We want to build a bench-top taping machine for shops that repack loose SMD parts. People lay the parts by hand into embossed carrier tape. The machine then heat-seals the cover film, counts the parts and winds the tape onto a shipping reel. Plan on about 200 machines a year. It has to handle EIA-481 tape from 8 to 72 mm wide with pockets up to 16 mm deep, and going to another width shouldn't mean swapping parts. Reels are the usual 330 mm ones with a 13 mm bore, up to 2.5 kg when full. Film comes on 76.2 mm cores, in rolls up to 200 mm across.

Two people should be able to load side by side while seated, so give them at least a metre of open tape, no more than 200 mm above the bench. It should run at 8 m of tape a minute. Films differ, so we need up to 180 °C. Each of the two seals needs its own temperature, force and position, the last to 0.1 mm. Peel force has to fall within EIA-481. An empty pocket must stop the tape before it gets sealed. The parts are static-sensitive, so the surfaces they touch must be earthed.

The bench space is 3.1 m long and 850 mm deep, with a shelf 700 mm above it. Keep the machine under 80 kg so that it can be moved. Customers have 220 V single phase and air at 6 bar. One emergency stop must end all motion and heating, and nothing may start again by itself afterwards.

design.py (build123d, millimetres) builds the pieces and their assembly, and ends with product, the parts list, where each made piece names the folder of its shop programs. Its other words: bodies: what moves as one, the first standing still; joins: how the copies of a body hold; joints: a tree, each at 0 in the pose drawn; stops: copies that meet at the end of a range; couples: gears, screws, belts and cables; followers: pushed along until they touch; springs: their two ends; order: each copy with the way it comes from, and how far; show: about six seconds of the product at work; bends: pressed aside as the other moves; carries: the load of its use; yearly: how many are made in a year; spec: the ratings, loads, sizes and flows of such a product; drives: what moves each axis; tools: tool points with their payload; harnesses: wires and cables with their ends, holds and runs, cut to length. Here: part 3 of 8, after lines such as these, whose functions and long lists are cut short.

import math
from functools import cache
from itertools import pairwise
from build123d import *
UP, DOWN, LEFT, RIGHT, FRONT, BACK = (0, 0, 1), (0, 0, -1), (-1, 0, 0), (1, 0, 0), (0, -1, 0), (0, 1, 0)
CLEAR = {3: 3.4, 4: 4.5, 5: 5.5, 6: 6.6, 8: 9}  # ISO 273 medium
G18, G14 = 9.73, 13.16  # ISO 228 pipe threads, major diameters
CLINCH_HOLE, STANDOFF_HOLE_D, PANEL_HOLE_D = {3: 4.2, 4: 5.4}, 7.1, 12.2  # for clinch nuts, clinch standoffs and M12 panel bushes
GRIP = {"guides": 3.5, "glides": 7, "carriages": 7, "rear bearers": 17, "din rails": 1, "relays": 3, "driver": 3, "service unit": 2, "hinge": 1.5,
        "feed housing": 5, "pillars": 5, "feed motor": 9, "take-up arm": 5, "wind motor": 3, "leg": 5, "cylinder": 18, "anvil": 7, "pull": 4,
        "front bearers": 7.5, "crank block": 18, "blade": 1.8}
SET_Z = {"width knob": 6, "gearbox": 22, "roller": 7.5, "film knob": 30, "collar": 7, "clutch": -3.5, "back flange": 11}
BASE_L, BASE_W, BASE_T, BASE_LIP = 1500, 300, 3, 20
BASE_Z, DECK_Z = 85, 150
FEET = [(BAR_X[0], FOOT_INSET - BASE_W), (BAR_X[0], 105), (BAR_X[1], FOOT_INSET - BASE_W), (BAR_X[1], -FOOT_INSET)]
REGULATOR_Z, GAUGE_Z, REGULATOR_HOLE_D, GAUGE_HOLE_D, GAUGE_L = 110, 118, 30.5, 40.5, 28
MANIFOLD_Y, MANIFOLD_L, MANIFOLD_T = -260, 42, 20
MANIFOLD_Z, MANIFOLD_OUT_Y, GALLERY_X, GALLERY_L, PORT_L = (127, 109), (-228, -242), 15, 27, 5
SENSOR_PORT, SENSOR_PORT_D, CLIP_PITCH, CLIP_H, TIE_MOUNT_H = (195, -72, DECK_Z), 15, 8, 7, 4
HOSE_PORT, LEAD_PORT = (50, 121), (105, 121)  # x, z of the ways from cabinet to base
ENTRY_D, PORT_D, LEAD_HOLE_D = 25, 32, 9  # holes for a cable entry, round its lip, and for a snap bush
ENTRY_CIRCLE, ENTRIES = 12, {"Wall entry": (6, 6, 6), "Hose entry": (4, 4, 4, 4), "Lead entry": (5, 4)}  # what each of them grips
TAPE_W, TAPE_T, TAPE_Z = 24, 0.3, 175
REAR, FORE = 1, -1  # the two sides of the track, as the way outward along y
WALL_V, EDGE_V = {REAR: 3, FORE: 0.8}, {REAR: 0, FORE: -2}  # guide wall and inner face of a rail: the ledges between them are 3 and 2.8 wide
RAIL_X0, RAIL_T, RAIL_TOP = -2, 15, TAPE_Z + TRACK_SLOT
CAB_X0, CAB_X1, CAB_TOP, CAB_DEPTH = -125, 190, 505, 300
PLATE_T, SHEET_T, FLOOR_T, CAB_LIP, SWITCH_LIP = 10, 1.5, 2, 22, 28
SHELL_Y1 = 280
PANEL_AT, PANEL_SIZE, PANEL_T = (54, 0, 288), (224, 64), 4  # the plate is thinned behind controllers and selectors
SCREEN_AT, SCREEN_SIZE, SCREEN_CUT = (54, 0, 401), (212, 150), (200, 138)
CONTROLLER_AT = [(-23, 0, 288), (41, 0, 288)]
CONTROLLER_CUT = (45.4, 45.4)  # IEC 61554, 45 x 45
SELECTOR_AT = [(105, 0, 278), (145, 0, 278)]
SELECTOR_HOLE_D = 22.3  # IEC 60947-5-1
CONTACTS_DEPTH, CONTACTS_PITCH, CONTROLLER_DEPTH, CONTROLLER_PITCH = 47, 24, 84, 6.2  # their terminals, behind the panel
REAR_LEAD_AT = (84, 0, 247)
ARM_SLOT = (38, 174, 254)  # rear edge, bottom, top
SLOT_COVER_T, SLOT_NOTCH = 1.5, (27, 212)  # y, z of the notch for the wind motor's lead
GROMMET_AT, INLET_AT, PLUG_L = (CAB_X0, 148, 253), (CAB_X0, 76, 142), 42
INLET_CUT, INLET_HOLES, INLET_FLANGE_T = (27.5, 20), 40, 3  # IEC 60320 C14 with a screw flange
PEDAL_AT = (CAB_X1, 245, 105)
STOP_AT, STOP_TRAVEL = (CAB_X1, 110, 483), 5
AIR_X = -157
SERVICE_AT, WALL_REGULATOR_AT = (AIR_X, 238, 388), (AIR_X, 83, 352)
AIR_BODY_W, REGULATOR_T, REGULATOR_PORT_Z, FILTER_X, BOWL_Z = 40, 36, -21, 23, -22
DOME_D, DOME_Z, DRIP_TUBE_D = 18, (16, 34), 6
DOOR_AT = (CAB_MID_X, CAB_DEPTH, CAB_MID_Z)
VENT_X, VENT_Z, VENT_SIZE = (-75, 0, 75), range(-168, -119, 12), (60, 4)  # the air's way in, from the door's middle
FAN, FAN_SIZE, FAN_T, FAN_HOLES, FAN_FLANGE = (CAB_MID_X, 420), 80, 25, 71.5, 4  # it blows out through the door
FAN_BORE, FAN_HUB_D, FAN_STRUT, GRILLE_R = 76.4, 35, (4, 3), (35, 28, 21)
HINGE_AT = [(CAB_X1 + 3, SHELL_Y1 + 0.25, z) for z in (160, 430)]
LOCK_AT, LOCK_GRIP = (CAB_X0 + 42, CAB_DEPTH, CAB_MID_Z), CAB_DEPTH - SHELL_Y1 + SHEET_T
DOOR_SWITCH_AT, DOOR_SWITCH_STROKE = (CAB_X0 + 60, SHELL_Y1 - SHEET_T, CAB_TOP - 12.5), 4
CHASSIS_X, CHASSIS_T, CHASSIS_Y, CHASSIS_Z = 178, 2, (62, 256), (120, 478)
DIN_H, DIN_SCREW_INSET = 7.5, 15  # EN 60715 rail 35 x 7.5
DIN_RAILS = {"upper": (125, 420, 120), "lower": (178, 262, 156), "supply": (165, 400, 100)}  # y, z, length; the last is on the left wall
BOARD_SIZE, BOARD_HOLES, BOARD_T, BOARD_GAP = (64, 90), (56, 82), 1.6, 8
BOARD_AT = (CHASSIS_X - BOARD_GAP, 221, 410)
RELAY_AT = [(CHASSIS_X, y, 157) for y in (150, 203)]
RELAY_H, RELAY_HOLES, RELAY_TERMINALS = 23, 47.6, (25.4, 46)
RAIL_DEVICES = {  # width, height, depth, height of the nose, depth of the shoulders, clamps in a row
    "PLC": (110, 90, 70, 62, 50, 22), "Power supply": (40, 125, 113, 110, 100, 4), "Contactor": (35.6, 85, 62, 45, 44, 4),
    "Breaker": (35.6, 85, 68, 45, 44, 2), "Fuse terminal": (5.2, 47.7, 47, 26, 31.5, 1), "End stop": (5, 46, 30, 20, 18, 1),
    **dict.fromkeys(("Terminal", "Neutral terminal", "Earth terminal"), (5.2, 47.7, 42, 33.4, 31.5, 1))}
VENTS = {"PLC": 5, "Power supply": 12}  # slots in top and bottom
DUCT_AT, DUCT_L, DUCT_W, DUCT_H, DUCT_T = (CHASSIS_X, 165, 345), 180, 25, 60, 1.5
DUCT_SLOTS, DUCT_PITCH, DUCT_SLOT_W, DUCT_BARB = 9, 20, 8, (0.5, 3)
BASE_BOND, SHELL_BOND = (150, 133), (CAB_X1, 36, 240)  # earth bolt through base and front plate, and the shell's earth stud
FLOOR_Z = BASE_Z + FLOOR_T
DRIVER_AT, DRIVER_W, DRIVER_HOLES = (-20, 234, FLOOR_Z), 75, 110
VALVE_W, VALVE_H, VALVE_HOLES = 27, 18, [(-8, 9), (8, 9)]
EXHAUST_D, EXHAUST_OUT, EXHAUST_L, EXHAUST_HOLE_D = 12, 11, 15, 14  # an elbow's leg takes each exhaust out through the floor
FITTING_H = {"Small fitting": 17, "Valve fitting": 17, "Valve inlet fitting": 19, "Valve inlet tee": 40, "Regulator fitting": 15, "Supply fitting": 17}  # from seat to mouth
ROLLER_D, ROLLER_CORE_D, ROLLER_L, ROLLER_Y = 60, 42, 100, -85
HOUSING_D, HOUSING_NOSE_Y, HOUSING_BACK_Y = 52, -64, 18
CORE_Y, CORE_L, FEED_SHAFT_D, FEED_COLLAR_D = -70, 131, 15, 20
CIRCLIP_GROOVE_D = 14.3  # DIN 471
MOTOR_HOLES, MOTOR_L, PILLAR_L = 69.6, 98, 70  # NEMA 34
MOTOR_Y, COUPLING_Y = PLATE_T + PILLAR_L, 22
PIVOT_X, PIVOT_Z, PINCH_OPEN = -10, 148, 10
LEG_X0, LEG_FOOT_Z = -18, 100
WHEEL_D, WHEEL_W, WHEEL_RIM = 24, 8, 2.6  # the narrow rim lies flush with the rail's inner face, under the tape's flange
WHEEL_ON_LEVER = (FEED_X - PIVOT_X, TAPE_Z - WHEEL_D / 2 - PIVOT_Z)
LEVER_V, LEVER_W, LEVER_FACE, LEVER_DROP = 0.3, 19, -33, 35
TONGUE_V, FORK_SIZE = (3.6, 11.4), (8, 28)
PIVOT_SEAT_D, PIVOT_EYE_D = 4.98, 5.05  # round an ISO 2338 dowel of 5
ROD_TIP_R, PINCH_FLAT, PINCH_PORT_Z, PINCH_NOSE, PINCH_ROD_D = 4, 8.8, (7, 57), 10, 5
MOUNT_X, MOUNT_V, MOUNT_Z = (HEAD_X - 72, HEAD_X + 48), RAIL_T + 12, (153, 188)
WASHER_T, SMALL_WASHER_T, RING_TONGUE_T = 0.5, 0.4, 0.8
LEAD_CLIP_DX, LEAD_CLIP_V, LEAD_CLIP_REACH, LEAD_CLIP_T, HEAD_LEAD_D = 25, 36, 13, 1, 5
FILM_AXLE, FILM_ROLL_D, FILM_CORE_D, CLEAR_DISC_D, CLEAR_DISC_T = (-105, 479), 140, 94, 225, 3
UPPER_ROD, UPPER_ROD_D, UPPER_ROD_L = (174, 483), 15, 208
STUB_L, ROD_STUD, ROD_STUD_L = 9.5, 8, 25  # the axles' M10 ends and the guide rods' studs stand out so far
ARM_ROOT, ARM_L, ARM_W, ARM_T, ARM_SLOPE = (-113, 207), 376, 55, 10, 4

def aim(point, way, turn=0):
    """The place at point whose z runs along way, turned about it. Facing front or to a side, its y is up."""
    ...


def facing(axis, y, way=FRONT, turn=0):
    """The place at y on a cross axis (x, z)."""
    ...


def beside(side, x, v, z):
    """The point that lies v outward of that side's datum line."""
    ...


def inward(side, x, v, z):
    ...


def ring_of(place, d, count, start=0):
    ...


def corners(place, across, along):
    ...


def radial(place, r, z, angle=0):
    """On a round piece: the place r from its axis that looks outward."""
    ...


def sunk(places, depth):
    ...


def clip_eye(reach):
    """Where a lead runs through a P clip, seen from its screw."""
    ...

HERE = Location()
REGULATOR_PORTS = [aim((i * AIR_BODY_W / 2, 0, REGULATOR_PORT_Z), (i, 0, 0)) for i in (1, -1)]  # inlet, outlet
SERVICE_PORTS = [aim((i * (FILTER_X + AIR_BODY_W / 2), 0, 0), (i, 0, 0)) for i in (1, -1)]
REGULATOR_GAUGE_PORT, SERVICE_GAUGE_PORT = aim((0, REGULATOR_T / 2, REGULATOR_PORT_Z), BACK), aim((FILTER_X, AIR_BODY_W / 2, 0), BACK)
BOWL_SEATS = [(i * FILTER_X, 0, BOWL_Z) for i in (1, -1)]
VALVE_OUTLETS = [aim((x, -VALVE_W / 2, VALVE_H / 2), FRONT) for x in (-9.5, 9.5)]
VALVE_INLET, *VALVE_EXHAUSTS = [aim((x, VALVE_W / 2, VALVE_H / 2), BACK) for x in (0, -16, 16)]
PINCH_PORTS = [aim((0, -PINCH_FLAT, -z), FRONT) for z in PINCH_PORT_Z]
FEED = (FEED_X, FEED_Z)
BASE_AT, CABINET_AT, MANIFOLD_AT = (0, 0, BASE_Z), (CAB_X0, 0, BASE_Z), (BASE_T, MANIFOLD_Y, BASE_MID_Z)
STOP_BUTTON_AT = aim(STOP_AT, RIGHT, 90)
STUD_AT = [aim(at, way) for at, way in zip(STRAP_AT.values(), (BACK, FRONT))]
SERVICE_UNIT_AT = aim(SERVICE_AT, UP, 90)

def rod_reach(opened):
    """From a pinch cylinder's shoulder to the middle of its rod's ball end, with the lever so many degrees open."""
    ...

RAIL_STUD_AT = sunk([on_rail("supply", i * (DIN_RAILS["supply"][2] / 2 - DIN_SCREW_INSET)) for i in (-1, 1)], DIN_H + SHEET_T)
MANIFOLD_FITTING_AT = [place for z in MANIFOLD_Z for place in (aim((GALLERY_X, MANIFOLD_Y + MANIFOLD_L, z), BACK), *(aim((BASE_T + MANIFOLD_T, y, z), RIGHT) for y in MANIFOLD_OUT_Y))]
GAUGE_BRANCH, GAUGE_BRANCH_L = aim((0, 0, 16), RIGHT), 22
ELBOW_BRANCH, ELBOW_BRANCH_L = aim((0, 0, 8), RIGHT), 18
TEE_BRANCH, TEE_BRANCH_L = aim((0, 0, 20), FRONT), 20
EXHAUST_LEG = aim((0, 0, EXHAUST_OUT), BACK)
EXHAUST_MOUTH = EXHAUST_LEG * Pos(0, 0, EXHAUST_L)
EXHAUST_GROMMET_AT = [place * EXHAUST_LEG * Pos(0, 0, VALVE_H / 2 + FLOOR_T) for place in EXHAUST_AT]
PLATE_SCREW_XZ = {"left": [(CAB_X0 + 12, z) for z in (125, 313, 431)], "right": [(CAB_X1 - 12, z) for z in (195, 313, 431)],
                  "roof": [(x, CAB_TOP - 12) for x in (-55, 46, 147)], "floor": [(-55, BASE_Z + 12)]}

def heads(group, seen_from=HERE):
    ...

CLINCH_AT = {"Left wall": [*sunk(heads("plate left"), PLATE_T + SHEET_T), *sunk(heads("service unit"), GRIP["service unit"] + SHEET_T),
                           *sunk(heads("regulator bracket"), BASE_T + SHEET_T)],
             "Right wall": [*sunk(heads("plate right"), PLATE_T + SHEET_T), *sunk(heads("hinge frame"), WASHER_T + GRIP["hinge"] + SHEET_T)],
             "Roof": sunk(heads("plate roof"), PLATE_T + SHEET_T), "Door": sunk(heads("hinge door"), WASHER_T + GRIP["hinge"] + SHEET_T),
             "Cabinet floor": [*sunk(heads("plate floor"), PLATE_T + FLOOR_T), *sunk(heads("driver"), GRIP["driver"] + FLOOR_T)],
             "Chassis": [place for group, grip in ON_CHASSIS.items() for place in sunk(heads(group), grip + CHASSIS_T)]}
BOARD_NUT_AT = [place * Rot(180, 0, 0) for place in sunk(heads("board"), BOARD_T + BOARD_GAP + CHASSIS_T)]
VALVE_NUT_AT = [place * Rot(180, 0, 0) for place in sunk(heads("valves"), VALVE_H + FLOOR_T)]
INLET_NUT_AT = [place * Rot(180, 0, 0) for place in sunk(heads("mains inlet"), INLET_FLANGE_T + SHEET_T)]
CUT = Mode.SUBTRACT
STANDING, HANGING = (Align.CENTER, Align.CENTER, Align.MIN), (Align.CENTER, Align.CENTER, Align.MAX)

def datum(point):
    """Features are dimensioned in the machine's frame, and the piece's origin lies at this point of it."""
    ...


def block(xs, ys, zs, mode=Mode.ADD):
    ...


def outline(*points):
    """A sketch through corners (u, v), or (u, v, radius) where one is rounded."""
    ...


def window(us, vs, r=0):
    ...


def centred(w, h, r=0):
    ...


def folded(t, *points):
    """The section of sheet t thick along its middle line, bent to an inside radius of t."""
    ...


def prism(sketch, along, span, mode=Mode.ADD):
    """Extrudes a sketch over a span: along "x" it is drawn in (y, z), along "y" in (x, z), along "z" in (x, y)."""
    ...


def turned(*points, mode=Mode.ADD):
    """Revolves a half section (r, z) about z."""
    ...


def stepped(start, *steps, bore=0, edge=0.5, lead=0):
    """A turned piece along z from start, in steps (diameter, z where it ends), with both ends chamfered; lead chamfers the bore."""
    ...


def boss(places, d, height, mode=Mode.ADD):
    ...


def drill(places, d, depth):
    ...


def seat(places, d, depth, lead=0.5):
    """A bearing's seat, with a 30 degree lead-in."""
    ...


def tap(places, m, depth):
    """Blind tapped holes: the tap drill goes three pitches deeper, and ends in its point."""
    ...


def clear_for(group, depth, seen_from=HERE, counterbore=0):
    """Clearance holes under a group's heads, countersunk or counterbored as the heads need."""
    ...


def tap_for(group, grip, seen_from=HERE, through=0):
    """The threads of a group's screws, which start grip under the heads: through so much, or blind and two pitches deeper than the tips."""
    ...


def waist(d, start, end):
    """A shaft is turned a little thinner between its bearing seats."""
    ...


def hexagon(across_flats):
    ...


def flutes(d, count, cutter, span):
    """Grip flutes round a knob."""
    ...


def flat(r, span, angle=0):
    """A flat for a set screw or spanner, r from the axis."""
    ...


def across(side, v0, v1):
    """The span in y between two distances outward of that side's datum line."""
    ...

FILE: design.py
# ---------------------------------------------------------------- cabinet

def make_front_plate():
    through = (0, PLATE_T)
    with BuildPart() as plate, datum(CABINET_AT):
        block((CAB_X0, CAB_X1), through, (BASE_Z, CAB_TOP))
        with Locations(PANEL_AT):
            prism(centred(*PANEL_SIZE, 6), "y", (PANEL_T, PLATE_T), CUT)
        with Locations(SCREEN_AT):
            prism(centred(*SCREEN_CUT, 3), "y", through, CUT)
        with Locations(*CONTROLLER_AT):
            prism(centred(*CONTROLLER_CUT, 2), "y", through, CUT)
        drill([aim(at, FRONT) for at in SELECTOR_AT], SELECTOR_HOLE_D, PLATE_T)
        drill([facing(FEED, 0)], HOUSING_D, PLATE_T)
        drill([facing(FILM_AXLE, 0)], 10, PLATE_T)  # tapped M10
        drill([facing(UPPER_ROD, 0)], ROD_STUD, PLATE_T)  # tapped M8
        drill([aim(REAR_LEAD_AT, FRONT)], LEAD_HOLE_D, PLATE_T)
        drill([facing(HOSE_PORT, 0), facing(LEAD_PORT, 0)], PORT_D, PLATE_T)
        for edge in PLATE_SCREW_XZ:
            clear_for(f"plate {edge}", PLATE_T)
        for group in ("pillars", "take-up arm"):
            clear_for(group, GRIP[group], counterbore=PLATE_T - GRIP[group])
        tap_for("plate to base", BASE_T, through=PLATE_T)
        clear_for("base bond", WASHER_T + BASE_T + PLATE_T)
        tap(sunk(heads("feed housing"), GRIP["feed housing"]) + sunk(heads("lead clamp"), LEAD_CLIP_T), 4, 6.2)
    return plate.part


def shell_section(t, face, inward_way, rear_lip=CAB_LIP):
    """A shell panel seen along its folds, as (y, place across the panel): a web with a lip at front and rear."""
    web, front, rear = face + inward_way * t / 2, PLATE_T + t / 2, SHELL_Y1 - t / 2
    return [(front, face + inward_way * CAB_LIP), (front, web), (rear, web), (rear, face + inward_way * rear_lip)]


def make_left_wall():
    with BuildPart() as wall, datum(CABINET_AT):
        prism(folded(SHEET_T, *[(x, y) for y, x in shell_section(SHEET_T, CAB_X0, 1)]), "z", (BASE_Z, CAB_TOP))
        block((CAB_X0, CAB_X0 + CAB_LIP), (PLATE_T, PLATE_T + ARM_T + 1), ARM_SLOT[1:], CUT)  # the take-up arm passes here
        block((CAB_X0, CAB_X0 + CAB_LIP), (PLATE_T, ARM_SLOT[0]), (ARM_ROOT[1] - 12, ARM_SLOT[2]), CUT)  # and its motor's cable
        drill([aim(GROMMET_AT, LEFT)], ENTRY_D, SHEET_T)
        with Locations(INLET_AT):
            prism(centred(*INLET_CUT, 2), "x", (0, SHEET_T), CUT)
        drill(INLET_NUT_AT, CLINCH_HOLE[3], SHEET_T)
        boss(CLINCH_AT["Left wall"], CLINCH_HOLE[4], SHEET_T, CUT)
        boss(RAIL_STUD_AT, 4, SHEET_T, CUT)  # for flush studs
    return wall.part


def make_slot_cover():
    """It shuts the left wall's slot from inside, all but the arm and its motor's lead."""
    (rear, low, top), (y, z), arm, over = ARM_SLOT, SLOT_NOTCH, PLATE_T + ARM_T + 1, ARM_ROOT[1] + ARM_W / 2 + 1
    with BuildPart() as cover, datum((CAB_X0 + SHEET_T, PLATE_T, top)):
        prism(outline((arm, low, 2), (rear + 12, low, 4), (rear + 12, top + 12, 4), (PLATE_T + 4, top + 12, 2), (PLATE_T + 4, over), (arm, over, 1),
                      (arm, z + 4, 1), (y + 4, z + 4, 3.5), (y + 4, z - 4, 3.5), (arm, z - 4, 1)), "x", (CAB_X0 + SHEET_T, CAB_X0 + SHEET_T + SLOT_COVER_T))
    return cover.part


def make_right_wall():
    with BuildPart() as wall, datum((CAB_X1, 0, BASE_Z)):
        prism(folded(SHEET_T, *[(x, y) for y, x in shell_section(SHEET_T, CAB_X1, -1)]), "z", (BASE_Z, CAB_TOP))
        boss(CLINCH_AT["Right wall"], CLINCH_HOLE[4], SHEET_T, CUT)
        drill(heads("chassis"), STANDOFF_HOLE_D, CAB_X1 - CHASSIS_X)
        drill([aim(PEDAL_AT, RIGHT)], PANEL_HOLE_D, SHEET_T)
        drill([STOP_BUTTON_AT], SELECTOR_HOLE_D, SHEET_T)
        boss([STUD_AT[0], aim(SHELL_BOND, LEFT)], 4, SHEET_T, CUT)
    return wall.part


def shell_lid(t, face, inward_way, rear_lip=CAB_LIP):
    """Roof or floor: it lies between the walls, and its lips stop short of theirs."""
    prism(folded(t, *shell_section(t, face, inward_way, rear_lip)), "x", (CAB_X0 + CAB_LIP + 0.5, CAB_X1 - CAB_LIP - 0.5))
    block((CAB_X0 + SHEET_T, CAB_X1 - SHEET_T), (PLATE_T + 2 * t, SHELL_Y1 - 2 * t), (face, face + inward_way * t))


def make_roof():
    with BuildPart() as roof, datum((CAB_X0, 0, CAB_TOP)):
        shell_lid(SHEET_T, CAB_TOP, -1, SWITCH_LIP)
        boss(CLINCH_AT["Roof"], CLINCH_HOLE[4], SHEET_T, CUT)
        boss([aim(DOOR_SWITCH_AT, BACK)], PANEL_HOLE_D, SHEET_T, CUT)
    return roof.part


def make_cabinet_floor():
    with BuildPart() as floor, datum(CABINET_AT):
        shell_lid(FLOOR_T, BASE_Z, 1)
        drill([(*FEET[1], FLOOR_Z)], 28, FLOOR_T)  # round the foot's lock nut
        clear_for("cabinet floor", FLOOR_T)
        boss(CLINCH_AT["Cabinet floor"], CLINCH_HOLE[4], FLOOR_T, CUT)
        drill(VALVE_NUT_AT, CLINCH_HOLE[3], FLOOR_T)
        drill(EXHAUST_GROMMET_AT, EXHAUST_HOLE_D, FLOOR_T)
    return floor.part


def make_door():
    t, rim = SHEET_T, SHELL_Y1 + 0.5 - CAB_DEPTH
    w, h = (CAB_X1 - CAB_X0 - t) / 2, (CAB_TOP - BASE_Z - t) / 2
    with BuildPart() as door:
        prism(folded(t, (-w, rim), (-w, -t / 2), (w, -t / 2), (w, rim)), "z", (1.5 * t - h, h - 1.5 * t))
        prism(folded(t, (rim, -h), (-t / 2, -h), (-t / 2, h), (rim, h)), "x", (1.5 * t - w, w - 1.5 * t))
        with Locations(*[(x, 0, z) for x in VENT_X for z in VENT_Z]):
            prism(centred(*VENT_SIZE, 1.5), "y", (-t, 0), CUT)
        with BuildSketch(mode=Mode.PRIVATE) as grille:  # the fan's finger guard
            for r in GRILLE_R:
                Circle(r + VENT_SIZE[1] / 2)
                Circle(r - VENT_SIZE[1] / 2, mode=CUT)
            for turn in (0, 90):
                Rectangle(FAN_SIZE, FAN_STRUT[0], rotation=turn, mode=CUT)
            fillet(grille.vertices(), 0.8)
        with datum(DOOR_AT):
            with Locations((FAN[0], CAB_DEPTH, FAN[1])):
                prism(grille.sketch, "y", (-t, 0), CUT)
            clear_for("fan", t)
            drill([aim(LOCK_AT, BACK)], 16.2, t)
            boss(CLINCH_AT["Door"], CLINCH_HOLE[4], t, CUT)
            boss(STUD_AT[1:], 4, t, CUT)
    return door.part


def make_hinge_frame_leaf():
    with BuildPart() as leaf:
        block((-3, -1.5), (-17, -3.3), (-25, 25))
        for z in (-25, 10.1):
            block((-3, -1.5), (-4, 0), (z, z + 14.9))
            boss([(0, 0, z)], 5.9, 14.9)
        boss([(0, 0, -25)], 3, 50)
        clear_for("hinge frame", WASHER_T + GRIP["hinge"], Pos(HINGE_AT[0]))
    return leaf.part


def make_hinge_door_leaf():
    with BuildPart() as leaf:
        block((-3, -1.5), (3.3, 16), (-25, 25))
        block((-3, -1.5), (0, 4), (-10, 10))
        boss([(0, 0, -10)], 5.9, 20)
        boss([(0, 0, -10)], 3.1, 20, CUT)
        clear_for("hinge door", WASHER_T + GRIP["hinge"], Pos(HINGE_AT[0]))
    return leaf.part


def make_lock_barrel():
    with BuildPart() as barrel:
        stepped(-20, (16, 0), (21, 3), bore=10.1)
    return barrel.part


def make_lock_plug():
    with BuildPart() as plug:
        stepped(-LOCK_GRIP, (10, 3), edge=0)
        prism(centred(6.5, 6.5), "z", (-LOCK_GRIP - 1.8, -LOCK_GRIP))
        boss([(0, 0, -LOCK_GRIP - 1.8)], 4, 10, CUT)
        block((-0.6, 0.6), (-3.5, 3.5), (-8, 3), CUT)  # keyway
    return plug.part


def make_lock_cam():
    with BuildPart() as cam:
        prism(window((-30, 8), (-8, 8), 4), "z", (-LOCK_GRIP - 2, -LOCK_GRIP))
        prism(centred(6.6, 6.6), "z", (-LOCK_GRIP - 2, -LOCK_GRIP), CUT)
    return cam.part


def make_nut(thread, across_flats, height):
    with BuildPart() as nut:
        prism(hexagon(across_flats), "z", (0, height))
        boss([HERE], thread, height, CUT)
    return nut.part


def make_nylon_insert_nut(thread, across_flats, flats_h, height):
    with BuildPart() as nut:
        prism(hexagon(across_flats), "z", (0, flats_h))
        turned((0, flats_h), (0.47 * across_flats, flats_h), (0.4 * across_flats, height), (0, height))
        boss([HERE], thread, height, CUT)
    return nut.part


def make_lock_nut():
    return make_nut(16, 19, 3)


def make_chassis():
    with BuildPart() as plate, datum((CHASSIS_X, CHASSIS_Y[0], CHASSIS_Z[0])):
        prism(window(CHASSIS_Y, CHASSIS_Z, 3), "x", (CHASSIS_X, CHASSIS_X + CHASSIS_T))
        with Locations((0, *STOP_AT[1:])):
            prism(centred(44, 36, 3), "x", (CHASSIS_X, CHASSIS_X + CHASSIS_T), CUT)  # round the stop button
        clear_for("chassis", CHASSIS_T)
        boss(CLINCH_AT["Chassis"], CLINCH_HOLE[4], CHASSIS_T, CUT)
        drill(BOARD_NUT_AT, CLINCH_HOLE[3], CHASSIS_T)
    return plate.part


def make_clinch_nut():
    with BuildPart() as nut:
        stepped(-0.9, (CLINCH_HOLE[4], 0), (7.9, 2), bore=4, edge=0)
    return nut.part


def make_small_clinch_nut():
    with BuildPart() as nut:
        stepped(-0.9, (CLINCH_HOLE[3], 0), (6.3, 1.5), bore=3, edge=0)
    return nut.part


def make_clinch_stud(length):
    with BuildPart() as stud:
        turned((0, 0), (2, 0), (2, length - 0.5), (1.5, length), (0, length))
    return stud.part


def make_chassis_standoff():
    with BuildPart() as standoff:
        stepped(0, (STANDOFF_HOLE_D, 10), bore=4, edge=0)
    return standoff.part


def make_cable_entry(name, grip):
    """It snaps into a wall so thick, and grips each hose or lead in a hole of its own."""
    with BuildPart() as entry:
        stepped(-grip - 3, (ENTRY_D + 2, -grip), (ENTRY_D, 0), (ENTRY_D + 4, 2), edge=0.8)
        for place, d in zip(ring_of(Pos(0, 0, 2), ENTRY_CIRCLE, len(ENTRIES[name])), ENTRIES[name]):
            drill([place], d, grip + 5)
    return entry.part

def liner(hole, grip):
    """A snap bush that lines a hole for cables and hoses."""
    with BuildPart() as bush:
        stepped(-grip - 1.5, (hole + 0.8, -grip), (hole, 0), (hole + 3, 1.5), bore=hole - 2, edge=0.3)
    return bush.part


def make_lead_bush():
    return liner(LEAD_HOLE_D, PLATE_T)


def make_deck_bush():
    return liner(LEAD_HOLE_D, BASE_T)


def make_sensor_bush():
    return liner(SENSOR_PORT_D, BASE_T)


def make_tube_clip():
    with BuildPart() as clip:
        block((-6, 6), (-2.2 * CLIP_PITCH, 2.2 * CLIP_PITCH), (0, CLIP_H + 3))
        with GridLocations(1, CLIP_PITCH, 1, 4):
            drill([aim((6, 0, CLIP_H), RIGHT)], 4, 12)
            block((-6, 6), (-1.4, 1.4), (CLIP_H, CLIP_H + 3), CUT)
    return clip.part


def make_lead_clip(reach):
    """A P clip: the screw through its tab draws the eye tight round the sleeve."""
    with BuildPart() as clip:
        block((-reach, 5), (-4.5, 4.5), (0, LEAD_CLIP_T))
        boss(sunk([clip_eye(reach)], 4.5), HEAD_LEAD_D + 2 * LEAD_CLIP_T, 9)
        boss(sunk([clip_eye(reach)], 4.5), HEAD_LEAD_D, 9, CUT)
        boss([HERE], CLEAR[4], LEAD_CLIP_T, CUT)
    return clip.part


def make_tie_mount():
    with BuildPart() as mount:
        prism(centred(19, 19, 2), "z", (0, 1.5))
        prism(centred(9, 9, 1), "z", (1.5, TIE_MOUNT_H))
        block((-2, 2), (-5, 5), (1.5, 3), CUT)
    return mount.part


# ---------------------------------------------------------------- electrics

def make_touch_panel():
    with BuildPart() as housing:
        prism(centred(*SCREEN_SIZE, 3), "z", (0, 5))
        chamfer(housing.faces().sort_by(Axis.Z)[-1].edges(), 1)
        prism(centred(SCREEN_CUT[0] - 1, SCREEN_CUT[1] - 1, 4), "z", (-36, 0))
        with Locations((0, 4)):
            prism(centred(155, 89), "z", (3.5, 5), CUT)
        drill([(96, 4, 5)], 3, 0.5)  # power lamp
        block((64, 86), (-61, -51), (-44, -36))  # terminals for supply and RS-485
        with Locations(*corners(HERE, 120, SCREEN_CUT[1] - 1)):
            block((-5, 5), (-2, 2), (-24, -20), CUT)  # slots for the clamps
    return housing.part


def make_touch_screen():
    with BuildPart() as glass:
        prism(centred(155, 89), "z", (0, 1))
    return glass.part


def make_touch_panel_clamp():
    with BuildPart() as clamp:
        block((-5, 5), (-2, 8), (-24, -20))
        boss([(0, 4.5, -30)], 4, 30 - PLATE_T)
    return clamp.part


def make_temperature_controller():
    with BuildPart() as case:
        prism(centred(48, 48, 1.5), "z", (0, 8))
        prism(centred(44.4, 44.4, 2), "z", (-CONTROLLER_DEPTH, 0))
        block((-20, 20), (-8, 20), (7, 8), CUT)
        with Locations(*[(x, -15) for x in (-15, -5, 5, 15)]):
            prism(centred(8, 6, 1.5), "z", (8, 9))  # keys
        drill([aim((x, CONTROLLER_PITCH * (k - 2.5), -CONTROLLER_DEPTH), DOWN) for x in (-16, 16) for k in range(6)], 5, 3)  # terminals
    return case.part


def make_controller_display():
    with BuildPart() as display:
        block((-20, 20), (-8, 20), (7, 7.8))
        with Locations((1, 6)), GridLocations(7, 13, 4, 2):  # the cells of two rows of digits
            prism(centred(5.5, 10), "z", (7.6, 7.8), CUT)
    return display.part


def make_controller_clamp():
    with BuildPart() as clamp:
        prism(centred(51, 51, 3), "z", (-PANEL_T - 10, -PANEL_T))
        prism(centred(44.4, 44.4, 2), "z", (-PANEL_T - 10, -PANEL_T), CUT)
    return clamp.part


def make_selector_head():
    with BuildPart() as head:
        stepped(-20, (22, 0), (30, 9), edge=1)
        drill([(0, 0, 9)], 23.2, 7)
    return head.part


def make_selector_handle():
    with BuildPart() as handle:
        stepped(2, (23, 11))
        prism(outline((-4, -13, 2), (4, -13, 2), (2.5, 14, 2), (-2.5, 14, 2)), "z", (10, 24))
    return handle.part


def make_selector_contacts():
    """The contact block on its collar, which is screwed up behind the panel."""
    with BuildPart() as contacts:
        stepped(-20, (29, -PANEL_T), bore=22, edge=0)
        prism(centred(29, 40, 2), "z", (-26, -20))
        block((-5, 5), (-19, 19), (-CONTACTS_DEPTH, -26))
        drill([aim((0, i * CONTACTS_PITCH / 2, -CONTACTS_DEPTH), DOWN) for i in (-1, 1)], 3.5, 5)  # wire entries
    return contacts.part


def make_start_contacts():
    """A second block, clipped to the power selector's collar."""
    with BuildPart() as contacts:
        block((-5, 5), (-19, 19), (-CONTACTS_DEPTH, -26))
        drill([aim((0, i * CONTACTS_PITCH / 2, -CONTACTS_DEPTH), DOWN) for i in (-1, 1)], 3.5, 5)  # wire entries
    return contacts.part


def make_stop_button_body():
    with BuildPart() as body:
        stepped(-13, (22, 0), (29.5, 11), edge=1)
        drill([(0, 0, 11)], 18.3, STOP_TRAVEL + 1)
    return body.part


def make_stop_button_head():
    with BuildPart() as head:
        turned((0, 10), (9, 10), (9, 20), (20, 20, 1.5), (20, 39, 9.5), (0, 39))
    return head.part


def make_stop_button_ring():
    with BuildPart() as ring:
        stepped(-SHEET_T - 6, (29, -SHEET_T), bore=22, edge=0)
        flutes(29, 12, 3, (-SHEET_T - 6, -SHEET_T))
    return ring.part


def make_stop_button_contacts():
    with BuildPart() as contacts:
        prism(centred(29.5, 29.5, 2), "z", (-19, -13))
        block((-5, 5), (-19, 19), (-CONTACTS_DEPTH, -19))
        drill([aim((0, i * CONTACTS_PITCH / 2, -CONTACTS_DEPTH), DOWN) for i in (-1, 1)], 3.5, 5)  # wire entries
    return contacts.part


def make_mains_inlet():
    with BuildPart() as inlet:
        prism(outline((-28, 0, 5), (-15, -11.5, 3), (15, -11.5, 3), (28, 0, 5), (15, 11.5, 3), (-15, 11.5, 3)), "z", (0, INLET_FLANGE_T))
        prism(centred(INLET_CUT[0] - 0.2, INLET_CUT[1] - 0.2, 2), "z", (-24, 0))
        prism(centred(24.4, 16.4, 3), "z", (-14, INLET_FLANGE_T), CUT)
        clear_for("mains inlet", INLET_FLANGE_T, aim(INLET_AT, LEFT))
        for x in (-7, 0, 7):
            block((x - 0.4, x + 0.4), (-2.4, 2.4), (-32, -24))  # tabs
    return inlet.part


def make_mains_plug():
    with BuildPart() as plug:
        prism(centred(24.44, 16.44, 3), "z", (-14, 3))
        with BuildSketch(Plane.XY.offset(3)):
            RectangleRounded(26, 19, 4)
        with BuildSketch(Plane.XY.offset(28)):
            RectangleRounded(20, 16, 5)
        loft()
        turned((0, 28), (7, 28), (4.5, PLUG_L), (0, PLUG_L))
        for z in range(30, PLUG_L, 3):  # the ribs of the strain relief
            turned((3.8, z), (7, z), (7, z + 1.2), (3.8, z + 1.2), mode=CUT)
    return plug.part


def make_pedal_socket():
    with BuildPart() as socket:
        stepped(-10, (12, 0), (15, 2), (12, 8))
        drill([(0, 0, 8)], 9, 6)
    return socket.part


def make_panel_nut():
    return make_nut(12, 15, 2.5)


def make_door_switch():
    """Its bush stands on z = 0, behind the roof's lip."""
    with BuildPart() as case:
        prism(window((-18, 31), (-8.7, 8.7), 2), "z", (-24, 0))
        stepped(0, (12, 13), edge=0.3)
        drill([(0, 0, 13)], 8.06, 13)
        drill([aim((x, 0, -24), DOWN) for x in (-10, 6, 22)], 3.5, 6)  # shrouded terminals: they stay live when the door is open
    return case.part


def make_door_switch_plunger():
    with BuildPart() as plunger:
        turned((0, 2), (4, 2), (4, CAB_DEPTH - SHELL_Y1, 2), (0, CAB_DEPTH - SHELL_Y1))
    return plunger.part


def din_rail(length):
    half = [(12.5, 1 - DIN_H), (12.5, 0), (17.5, 0), (17.5, -1), (13.5, -1), (13.5, -DIN_H)]
    with BuildPart() as rail:
        prism(outline(*half, *[(-y, z) for y, z in reversed(half)]), "x", (-length / 2, length / 2))
        drill([(i * (length / 2 - DIN_SCREW_INSET), 0, 0) for i in (-1, 1)], CLEAR[4], DIN_H)
    return rail.part


def make_upper_din_rail():
    return din_rail(DIN_RAILS["upper"][2])


def make_lower_din_rail():
    return din_rail(DIN_RAILS["lower"][2])


def make_supply_din_rail():
    return din_rail(DIN_RAILS["supply"][2])


def make_rail_device(kind):
    """A housing whose lips take the flanges of a 35 mm rail, with a row of terminals on each shoulder."""
    w, h, depth, nose, shoulder, poles = RAIL_DEVICES[kind]
    half = [(17.5, 0), (17.5, -1), (16, -1), (16, -5), (h / 2, -5), (h / 2, shoulder), (nose / 2, shoulder), (nose / 2, depth)]
    with BuildPart() as device:
        prism(outline(*half, *[(-y, z) for y, z in reversed(half)]), "x", (-w / 2, w / 2))
        drill([(w * ((k + 0.5) / poles - 0.5), i * (h + nose) / 4, shoulder) for k in range(poles) for i in (-1, 1)], 3.5, 4)
        drill([aim((w * ((k + 0.5) / poles - 0.5), i * h / 2, shoulder - 12), (0, i, 0)) for k in range(poles) for i in (-1, 1)], 3.5, 5)  # wire entries
        if kind == "Breaker":
            prism(outline((-5, depth), (7, depth), (13, depth + 9, 1), (9, depth + 11, 1)), "x", (3 - w / 2, w / 2 - 3))  # its toggle, switched on
        if kind in VENTS:
            with Locations(*[(0, i * h / 2, 8 + 6 * k) for k in range(VENTS[kind]) for i in (-1, 1)]):
                Box(w - 10, 6, 2.5, mode=CUT)
    return device.part


def make_wire_duct():
    side, (barb, tip) = DUCT_W / 2, DUCT_BARB
    half = [(side, 0), (side, DUCT_H - tip), (side + barb, DUCT_H - tip), (side, DUCT_H), (side - DUCT_T, DUCT_H), (side - DUCT_T, DUCT_T)]
    with BuildPart() as duct:
        prism(outline(*half, *[(-y, z) for y, z in reversed(half)]), "x", (-DUCT_L / 2, DUCT_L / 2))
        with GridLocations(DUCT_PITCH, 1, DUCT_SLOTS, 1):
            block((-DUCT_SLOT_W / 2, DUCT_SLOT_W / 2), (-DUCT_W, DUCT_W), (10, DUCT_H), CUT)
        clear_for("duct", DUCT_T, aim(DUCT_AT, LEFT))
    return duct.part


def make_duct_cover():
    barb, tip = DUCT_BARB
    side, catch = DUCT_W / 2 + barb, DUCT_H - tip
    half = [(side, DUCT_H), (side, catch), (side - barb, catch), (side, catch - 1.5), (side + 1, catch - 1.5), (side + 1, DUCT_H + DUCT_T)]
    with BuildPart() as cover:
        prism(outline(*half, *[(-y, z) for y, z in reversed(half)]), "x", (-DUCT_L / 2, DUCT_L / 2))
    return cover.part


def make_fan_frame():
    """It blows toward -z, where four struts hold the motor."""
    with BuildPart() as frame:
        for z in (0, FAN_T - FAN_FLANGE):
            prism(centred(FAN_SIZE, FAN_SIZE, 3.5), "z", (z, z + FAN_FLANGE))
        boss([HERE], FAN_SIZE - 0.4, FAN_T)
        boss([HERE], FAN_BORE, FAN_T, CUT)
        with PolarLocations(0, 4):
            block((0, FAN_BORE / 2 + 0.5), (-FAN_STRUT[0] / 2, FAN_STRUT[0] / 2), (0, FAN_STRUT[1]))
        stepped(0, (FAN_HUB_D, FAN_STRUT[1]), (10, FAN_T - 5), edge=0)
        boss(corners(HERE, FAN_HOLES, FAN_HOLES), 4.3, FAN_T, CUT)
    return frame.part


def make_fan_rotor():
    low, high = FAN_STRUT[1] + 0.5, FAN_T - 0.5
    with BuildPart() as rotor:
        with PolarLocations(0, 7):
            prism(outline((-11, low), (-9, low), (1.5, 12.5), (11, high), (9, high), (-0.5, 13)), "x", (FAN_HUB_D / 2 - 5, FAN_BORE / 2))
        boss([HERE], FAN_BORE - 2, FAN_T, Mode.INTERSECT)
        stepped(low, (FAN_HUB_D, high), edge=0)
        boss([HERE], 10.1, FAN_T - 5, CUT)
    return rotor.part


def make_solid_state_relay():
    with BuildPart() as relay:
        prism(centred(45, 60, 2), "z", (0, RELAY_H))
        for i in (-1, 1):
            block((-5, 5), (i * 18.5, i * 30), (GRIP["relays"], RELAY_H), CUT)
        clear_for("relays", GRIP["relays"], aim(RELAY_AT[0], LEFT))
        drill(corners(Pos(0, 0, RELAY_H), *RELAY_TERMINALS), 8, 3)
    return relay.part


def make_stepper_driver():
    half = DRIVER_W / 2
    with BuildPart() as driver:
        block((-59, 59), (-half, half), (0, GRIP["driver"]))
        block((-49, 49), (-27, half), (GRIP["driver"], 34))
        for xs in ((-45, -12), (0, 45)):
            block(xs, (-half, -27), (12, 26))  # signal and power terminals
        clear_for("driver", GRIP["driver"], Pos(DRIVER_AT))
    return driver.part


def make_interface_board():
    with BuildPart() as board:
        prism(centred(*BOARD_SIZE, 2), "z", (0, BOARD_T))
        drill(heads("board", aim(BOARD_AT, LEFT)), 3.2, BOARD_T)
    return board.part


def hexagon_standoff(height):
    with BuildPart() as standoff:
        prism(hexagon(5.5), "z", (0, height))
        boss([(0, 0, -6)], 3, 6)
        drill([(0, 0, height)], 3, 6)
    return standoff.part


def make_board_standoff():
    return hexagon_standoff(BOARD_GAP)


# ---------------------------------------------------------------- air

def make_service_unit():
    """Filter-regulator (+x) and lubricator (-x) on one wall bracket. The air runs along x, and the wall is at -y."""
    wall = AIR_X - CAB_X0
    with BuildPart() as unit:
        with Locations((FILTER_X, 0), (-FILTER_X, 0)):
            prism(centred(AIR_BODY_W, AIR_BODY_W, 7), "z", (BOWL_Z, DOME_Z[0]))
        block((-4, 4), (wall, 12), (-12, 12))
        block((-20, 20), (wall, wall + GRIP["service unit"]), (-32, 36))
        with Locations((FILTER_X, 0)):
            stepped(DOME_Z[0], (30, 30), (28, 63), edge=1.5)
            flutes(28, 12, 3, (36, 63))
        with Locations((-FILTER_X, 0)):
            stepped(DOME_Z[0], (DRIP_TUBE_D, DOME_Z[1]), (13, 44), edge=1.5)  # drip tube and oil needle
        drill(SERVICE_PORTS, G14, 9)
        drill([SERVICE_GAUGE_PORT], G18, 9)
        drill([aim(at, DOWN) for at in BOWL_SEATS], 34, 8)
        drill(SERVICE_PORTS[:1], 6, 2 * FILTER_X + AIR_BODY_W)
        clear_for("service unit", GRIP["service unit"], SERVICE_UNIT_AT)
    return unit.part


def make_drip_dome():
    with BuildPart() as dome:
        stepped(DOME_Z[0], (DOME_D, DOME_Z[1]), bore=DRIP_TUBE_D, edge=1)
    return dome.part


def make_service_bowl():
    with BuildPart() as bowl:
        turned((17, 8), (17, -46, 10), (4, -50), (4, -60), (0, -60), (0, -47), (15, -44, 8), (15, 8))
        with PolarLocations(17, 8):
            block((-1, 1.5), (-1.5, 1.5), (-34, -2))  # grip ribs
    return bowl.part


def make_regulator():
    """The panel seat is z = 0, the air runs along x and the gauge port looks along y."""
    with BuildPart() as body:
        prism(centred(AIR_BODY_W, REGULATOR_T, 7), "z", (-32, 0))
        stepped(-38, (26, -32), (30, 12), (16, 24))
        drill(REGULATOR_PORTS, G14, 9)
        drill([REGULATOR_GAUGE_PORT], G18, 9)
        drill(REGULATOR_PORTS[:1], 5, AIR_BODY_W)
        drill([REGULATOR_GAUGE_PORT], 3, REGULATOR_T / 2)
    return body.part


def make_regulator_knob():
    with BuildPart() as knob:
        turned((8.05, 12.1), (14.5, 12.1), (13.5, 40, 2), (0, 40), (0, 24), (8.05, 24))
        flutes(28, 12, 3, (18, 40))
    return knob.part


def make_regulator_ring():
    with BuildPart() as ring:
        stepped(0, (38, 7), bore=30)
        flutes(38, 12, 3, (0, 7))
    return ring.part


def make_regulator_bracket():
    wall = CAB_X0 - AIR_X - BASE_T / 2
    with BuildPart() as bracket:
        prism(folded(BASE_T, (-21, BASE_T / 2), (wall, BASE_T / 2), (wall, 40)), "y", (-26, 26))
        drill([(0, 0, BASE_T)], REGULATOR_HOLE_D, BASE_T)
        clear_for("regulator bracket", BASE_T, Pos(WALL_REGULATOR_AT))
    return bracket.part


def make_gauge_case():
    with BuildPart() as case:
        stepped(-8, (G18, 0), (13, 8), (40, GAUGE_L), (43, 33))
        drill([(0, 0, 33)], 34, 3)
        boss([(0, 0, -8)], 3, 12, CUT)
    return case.part


def make_gauge_dial():
    with BuildPart() as dial:
        stepped(30, (34, 31), bore=1.5, edge=0)
        with PolarLocations(14, 11, -45, 297):
            block((-1.5, 1.5), (-0.3, 0.3), (30.8, 31), CUT)
    return dial.part


def make_gauge_pointer():
    with BuildPart() as pointer:
        stepped(30, (1.5, 31), (5, 32.2), edge=0)
        prism(outline((-5, -1.2), (13, -0.3), (13, 0.3), (-5, 1.2)), "z", (31.5, 32))
    return pointer.part


def make_gauge_clamp():
    with BuildPart() as clamp:
        prism(folded(1.5, (-23, GAUGE_L - BASE_T), (-23, -0.75), (23, -0.75), (23, GAUGE_L - BASE_T)), "y", (-9, 9))
        drill([HERE], 10, 1.5)
    return clamp.part


def push_in(thread, thread_l, across_flats, height, tube):
    """A straight push-in fitting on its seat, the thread below."""
    stepped(-thread_l, (thread, 0), (across_flats - 0.5, height - 2.2), (tube + 2, height - 1.1), (tube + 4, height), bore=tube - 1.5, edge=0.3)
    prism(hexagon(across_flats), "z", (0, 4.5))
    boss([HERE], tube - 1.5, 4.5, CUT)


def make_small_fitting():
    with BuildPart() as fitting:
        push_in(5, 4, 9, FITTING_H["Small fitting"], 4)
    return fitting.part


def make_valve_fitting():
    with BuildPart() as fitting:
        push_in(G18, 6, 12, FITTING_H["Valve fitting"], 4)
    return fitting.part


def make_valve_inlet_fitting():
    with BuildPart() as fitting:
        push_in(G18, 6, 13, FITTING_H["Valve inlet fitting"], 6)
    return fitting.part


def make_valve_inlet_tee():
    """The supply comes in along z, and the branch leaves along -y."""
    with BuildPart() as tee:
        push_in(G18, 6, 13, FITTING_H["Valve inlet tee"], 6)
        boss([TEE_BRANCH], 11.5, TEE_BRANCH_L)
        boss([TEE_BRANCH, HERE], 4.5, 30, CUT)
    return tee.part


def make_regulator_fitting():
    with BuildPart() as fitting:
        push_in(G14, 8, 15, FITTING_H["Regulator fitting"], 4)
    return fitting.part


def make_supply_fitting():
    with BuildPart() as fitting:
        push_in(G14, 8, 15, FITTING_H["Supply fitting"], 6)
    return fitting.part


def make_gauge_fitting():
    """An elbow that is screwed on the gauge's stem; the tube leaves along x."""
    with BuildPart() as fitting:
        prism(hexagon(14), "z", (0, 10))
        stepped(10, (11, 22), edge=1)
        boss([GAUGE_BRANCH], 9, GAUGE_BRANCH_L)
        boss([HERE], G18, 8, CUT)
        boss([HERE], 2.8, 18, CUT)
        boss([GAUGE_BRANCH], 2.5, GAUGE_BRANCH_L, CUT)
    return fitting.part


def elbow(thread, thread_l, d, height):
    """A swivel elbow for 4 mm tube, which leaves along x."""
    stepped(-thread_l, (thread, 0), (d, height), edge=0.3)
    boss([ELBOW_BRANCH], 9, ELBOW_BRANCH_L)
    boss([ELBOW_BRANCH], 2.5, ELBOW_BRANCH_L, CUT)
    drill([(0, 0, 10)], 2.8, 10 + thread_l)


def make_gauge_elbow():
    with BuildPart() as fitting:
        elbow(G18, 6, 13, 14)
    return fitting.part


def make_flow_control():
    with BuildPart() as valve:
        elbow(5, 4, 10, 15)
        stepped(15, (4, 20), (7, 24), edge=0.3)  # needle
    return valve.part


def make_y_piece():
    """Two mouths at z = 0, one at z = 36."""
    with BuildPart() as piece:
        prism(outline((-10, 0), (10, 0), (10, 16, 4), (5, 24, 4), (5, 36), (-5, 36), (-5, 24, 4), (-10, 16, 4)), "y", (-5, 5))
        prism(centred(20, 10, 4.5), "z", (0, 36), Mode.INTERSECT)
        boss([(-5, 0, 0), (5, 0, 0), (0, 0, 18)], 2.5, 18, CUT)
        block((-6.5, 6.5), (-1.5, 1.5), (16, 19), CUT)
    return piece.part


def make_exhaust_elbow():
    """A banjo on its hollow screw. Its leg carries the silencer under the floor, so that no oiled air is let into the cabinet."""
    top = EXHAUST_OUT + 10
    with BuildPart() as fitting:
        stepped(-6, (G18, 0), (13, top), edge=0.3)
        boss([EXHAUST_LEG], EXHAUST_D, EXHAUST_L)
        prism(hexagon(5), "z", (top - 3.5, top), CUT)
        boss([(0, 0, -6)], 6, EXHAUST_OUT + 10, CUT)
        drill([EXHAUST_MOUTH], 5, EXHAUST_L)
        drill([EXHAUST_MOUTH], G18, 7.5)
    return fitting.part


def make_exhaust_grommet():
    return liner(EXHAUST_HOLE_D, FLOOR_T)


def make_silencer():
    with BuildPart() as silencer:
        turned((0, -6), (G18 / 2, -6), (G18 / 2, 0), (6, 0), (6, 4), (4, 15), (0, 15))
    return silencer.part


def make_solenoid_valve():
    with BuildPart() as valve:
        block((-35, 42), (-VALVE_W / 2, VALVE_W / 2), (0, VALVE_H))
        block((42, 68), (-11, 11), (0.5, 17.5))  # coil
        block((46, 64), (11, 36), (1, 17))  # its plug
        drill([*VALVE_OUTLETS, VALVE_INLET, *VALVE_EXHAUSTS], G18, 8)
        drill([(*hole, VALVE_H) for hole in VALVE_HOLES], 3.3, VALVE_H)
    return valve.part


def make_air_manifold():
    """Two galleries, each with one inlet and two outlets: the upper presses the heads, the lower lifts them."""
    with BuildPart() as manifold, datum(MANIFOLD_AT):
        block((BASE_T, BASE_T + MANIFOLD_T), (MANIFOLD_Y, MANIFOLD_Y + MANIFOLD_L), (MANIFOLD_Z[1] - 8, MANIFOLD_Z[0] + 8))
        drill(MANIFOLD_FITTING_AT[::3], 4.2, GALLERY_L)
        tap(MANIFOLD_FITTING_AT, 5, PORT_L)
        tap_for("manifold", BASE_T)
    return manifold.part


# ---------------------------------------------------------------- feed

BEARINGS = {"6002": (15, 20.4, 32, 9), "6001": (12, 17.1, 28, 8), "625": (5, 8.5, 16, 5)}  # bore, inner ring, outside, width
SEAT_GRIP = 0.015  # N7


def make_inner_ring(size):
    bore, ring, _, width = BEARINGS[size]
    with BuildPart() as inner:
        stepped(0, (ring, width), bore=bore, edge=0)
    return inner.part


def make_outer_ring(size):
    _, ring, outside, width = BEARINGS[size]
    with BuildPart() as outer:
        stepped(0, (outside, width), bore=ring + 0.1, edge=0.3)
        boss([HERE, (0, 0, width - 0.3)], 0.85 * outside, 0.3, CUT)  # the shields lie back
    return outer.part


def make_feed_housing():
    """z runs forward from the back of the flange."""
    length = HOUSING_BACK_Y - HOUSING_NOSE_Y
    _, _, outside, width = BEARINGS["6002"]
    with BuildPart() as housing:
        stepped(0, (76, HOUSING_BACK_Y - PLATE_T), (HOUSING_D - 0.04, length), bore=28, edge=1)
        seat([aim((0, 0, 0), DOWN), (0, 0, length)], outside - SEAT_GRIP, width)
        clear_for("feed housing", GRIP["feed housing"], facing(FEED, HOUSING_BACK_Y), counterbore=3)
    return housing.part


def make_feed_shaft():
    """z runs forward from the cabinet's face. Only the two bearing seats have the full size."""
    groove, width, slip = -HOUSING_BACK_Y, BEARINGS["6002"][3], FEED_SHAFT_D - 0.03
    with BuildPart() as shaft:
        stepped(-COUPLING_Y - 18, (slip, groove - 1.1), (CIRCLIP_GROOVE_D, groove), (FEED_SHAFT_D, -HOUSING_NOSE_Y), (FEED_COLLAR_D, -CORE_Y), (slip, 175))
        waist(FEED_SHAFT_D, groove + width + 1, -HOUSING_NOSE_Y - width - 1)
        flat(7, (2 - CORE_Y, 13 - CORE_Y), 90)
    return shaft.part


def make_feed_circlip():
    with BuildPart() as clip:
        stepped(0, (19.5, 1), bore=CIRCLIP_GROOVE_D, edge=0)
        block((-1, 1), (0, 10), (0, 1), CUT)
    return clip.part


def make_roller_core():
    with BuildPart() as core:
        stepped(0, (ROLLER_CORE_D, CORE_L - 13), (32, CORE_L), bore=FEED_SHAFT_D, edge=1, lead=0.5)
        drill([radial(HERE, ROLLER_CORE_D / 2, SET_Z["roller"], 90)], 5, 15)  # tapped M5
    return core.part


def make_roller_tyre():
    with BuildPart() as tyre:
        stepped(0, (ROLLER_D, ROLLER_L), bore=ROLLER_CORE_D, edge=1.5)
    return tyre.part


def make_motor_pillar():
    with BuildPart() as pillar:
        stepped(0, (12, PILLAR_L))
        tap([aim((0, 0, PILLAR_L), UP), aim((0, 0, 0), DOWN)], 5, 13)
    return pillar.part


def make_feed_motor():
    with BuildPart() as motor:
        prism(centred(86, 86), "z", (-MOTOR_L, 0))
        chamfer(motor.edges().filter_by(Axis.Z), 5)
        with Locations(*corners(HERE, MOTOR_HOLES + 8, MOTOR_HOLES + 8)):
            prism(centred(22, 22, 7), "z", (-MOTOR_L, -GRIP["feed motor"]), CUT)
        boss([HERE], 73, 2)
        drill(corners(HERE, MOTOR_HOLES, MOTOR_HOLES), CLEAR[5], GRIP["feed motor"])
        drill([(0, 0, 2)], 14.1, 32)
    return motor.part


def make_feed_motor_shaft():
    with BuildPart() as shaft:
        stepped(-30, (14, 37))
        block((4, 8), (-2.5, 2.5), (12, 37), CUT)  # keyway
    return shaft.part


def make_feed_coupling():
    with BuildPart() as coupling:
        stepped(0, (34, 14), (28, 26), (34, 40), bore=14)
        boss([HERE], FEED_SHAFT_D, 20, CUT)
        for z in (0, 26):
            block((0, 17), (-0.6, 0.6), (z, z + 14), CUT)  # clamp slit
            boss([aim((12, 6, z + 7), BACK)], 7, 12, CUT)
            boss([aim((12, -6, z + 7), BACK)], 4, 15)  # its screw
    return coupling.part


def pinch_leg(side, name):
    """It hangs from the rail's end, forks round the lever and takes the cylinder's push."""
    with BuildPart() as leg, datum(beside(side, PIVOT_X, 0, PIVOT_Z)):
        block((LEG_X0, RAIL_X0), across(side, 0, RAIL_T), (LEG_FOOT_Z, TAPE_Z - 2))
        prism(outline((LEG_X0, LEG_FOOT_Z), (RAIL_X0, LEG_FOOT_Z), (RAIL_X0, MOUNT_Z[0] + 1, 4), (30, MOUNT_Z[0] + 1), (30, TAPE_Z - 2), (LEG_X0, TAPE_Z - 2)), "y", across(side, RAIL_T, RAIL_T + GRIP["leg"]))
        with Locations(beside(side, 0, RAIL_T / 2, PIVOT_Z)):
            prism(centred(*FORK_SIZE, 2.6), "x", (LEG_X0, RAIL_X0), CUT)
        drill([inward(side, PIVOT_X, 0, PIVOT_Z)], PIVOT_SEAT_D, RAIL_T + GRIP["leg"])
        clear_for(f"{name} leg", GRIP["leg"])
    return leg.part


def make_rear_pinch_leg():
    return pinch_leg(REAR, "rear")


def make_front_pinch_leg():
    return pinch_leg(FORE, "front")


def pinch_lever(side):
    """Drawn shut, about its pivot: a tongue, the wheel's boss above and the cylinder's plate below."""
    u, w = WHEEL_ON_LEVER
    back, foot, floor = LEVER_FACE + 7, -LEVER_DROP - 9, EDGE_V[side] + WHEEL_W + 1
    axle = aim((u, side * floor, w), (0, -side, 0))
    with BuildPart() as lever:
        prism(outline((6.5, -6.5, 6), (6.5, 6.5, 6), (-20, 6.5, 4), (u + 5, w + 7, 5), (u - 7, w + 7, 6), (u - 7, w - 7, 5), (LEVER_FACE, -4, 4),
                      (LEVER_FACE, foot, 1), (back, foot, 1), (back, -6.5, 4)), "y", (side * LEVER_V, side * (LEVER_V + LEVER_W)))
        for v0, v1 in ((0, TONGUE_V[0]), (TONGUE_V[1], LEVER_V + LEVER_W)):
            block((-12, 7), (side * v0, side * v1), (-7, 7), CUT)
        boss([axle], WHEEL_D + 3, floor, CUT)
        boss([axle], 8, 1)
        drill(sunk([axle], -1), 5, LEVER_W)  # tapped M5
        drill([aim((0, 0, 0), (0, -side, 0))], PIVOT_EYE_D, LEVER_W)
        drill([aim((LEVER_FACE, side * (LEVER_V + LEVER_W / 2), -LEVER_DROP), LEFT)], PINCH_NOSE, 7)  # tapped M10 x 1
    return lever.part


def make_rear_pinch_lever():
    return pinch_lever(REAR)


def make_front_pinch_lever():
    return pinch_lever(FORE)


def make_pinch_wheel():
    with BuildPart() as wheel:
        stepped(0, (WHEEL_D, WHEEL_RIM), (WHEEL_D - 3, WHEEL_W), bore=14, edge=0.1)
        seat([(0, 0, WHEEL_W)], 16 - SEAT_GRIP, 5)
    return wheel.part


def make_dowel(d, length):
    with BuildPart() as pin:
        stepped(0, (d, length), edge=d / 10)
    return pin.part


def make_pinch_cylinder():
    with BuildPart() as body:
        stepped(-64, (LEVER_W, -50), (17, -14), (LEVER_W, 0), (PINCH_NOSE, 7))
        flat(PINCH_FLAT, (-64, 0), -90)
        drill(PINCH_PORTS, 5, 4.2)
        drill([(0, 0, 7)], PINCH_ROD_D + 0.06, 47)
    return body.part


def make_pinch_rod():
    ball = rod_reach(PINCH_OPEN)
    with BuildPart() as rod:
        stepped(-40, (PINCH_ROD_D, ball - 5), (2 * ROD_TIP_R, ball), edge=0)
        with Locations((0, 0, ball)):
            Sphere(ROD_TIP_R, arc_size1=0, align=STANDING)
    return rod.part
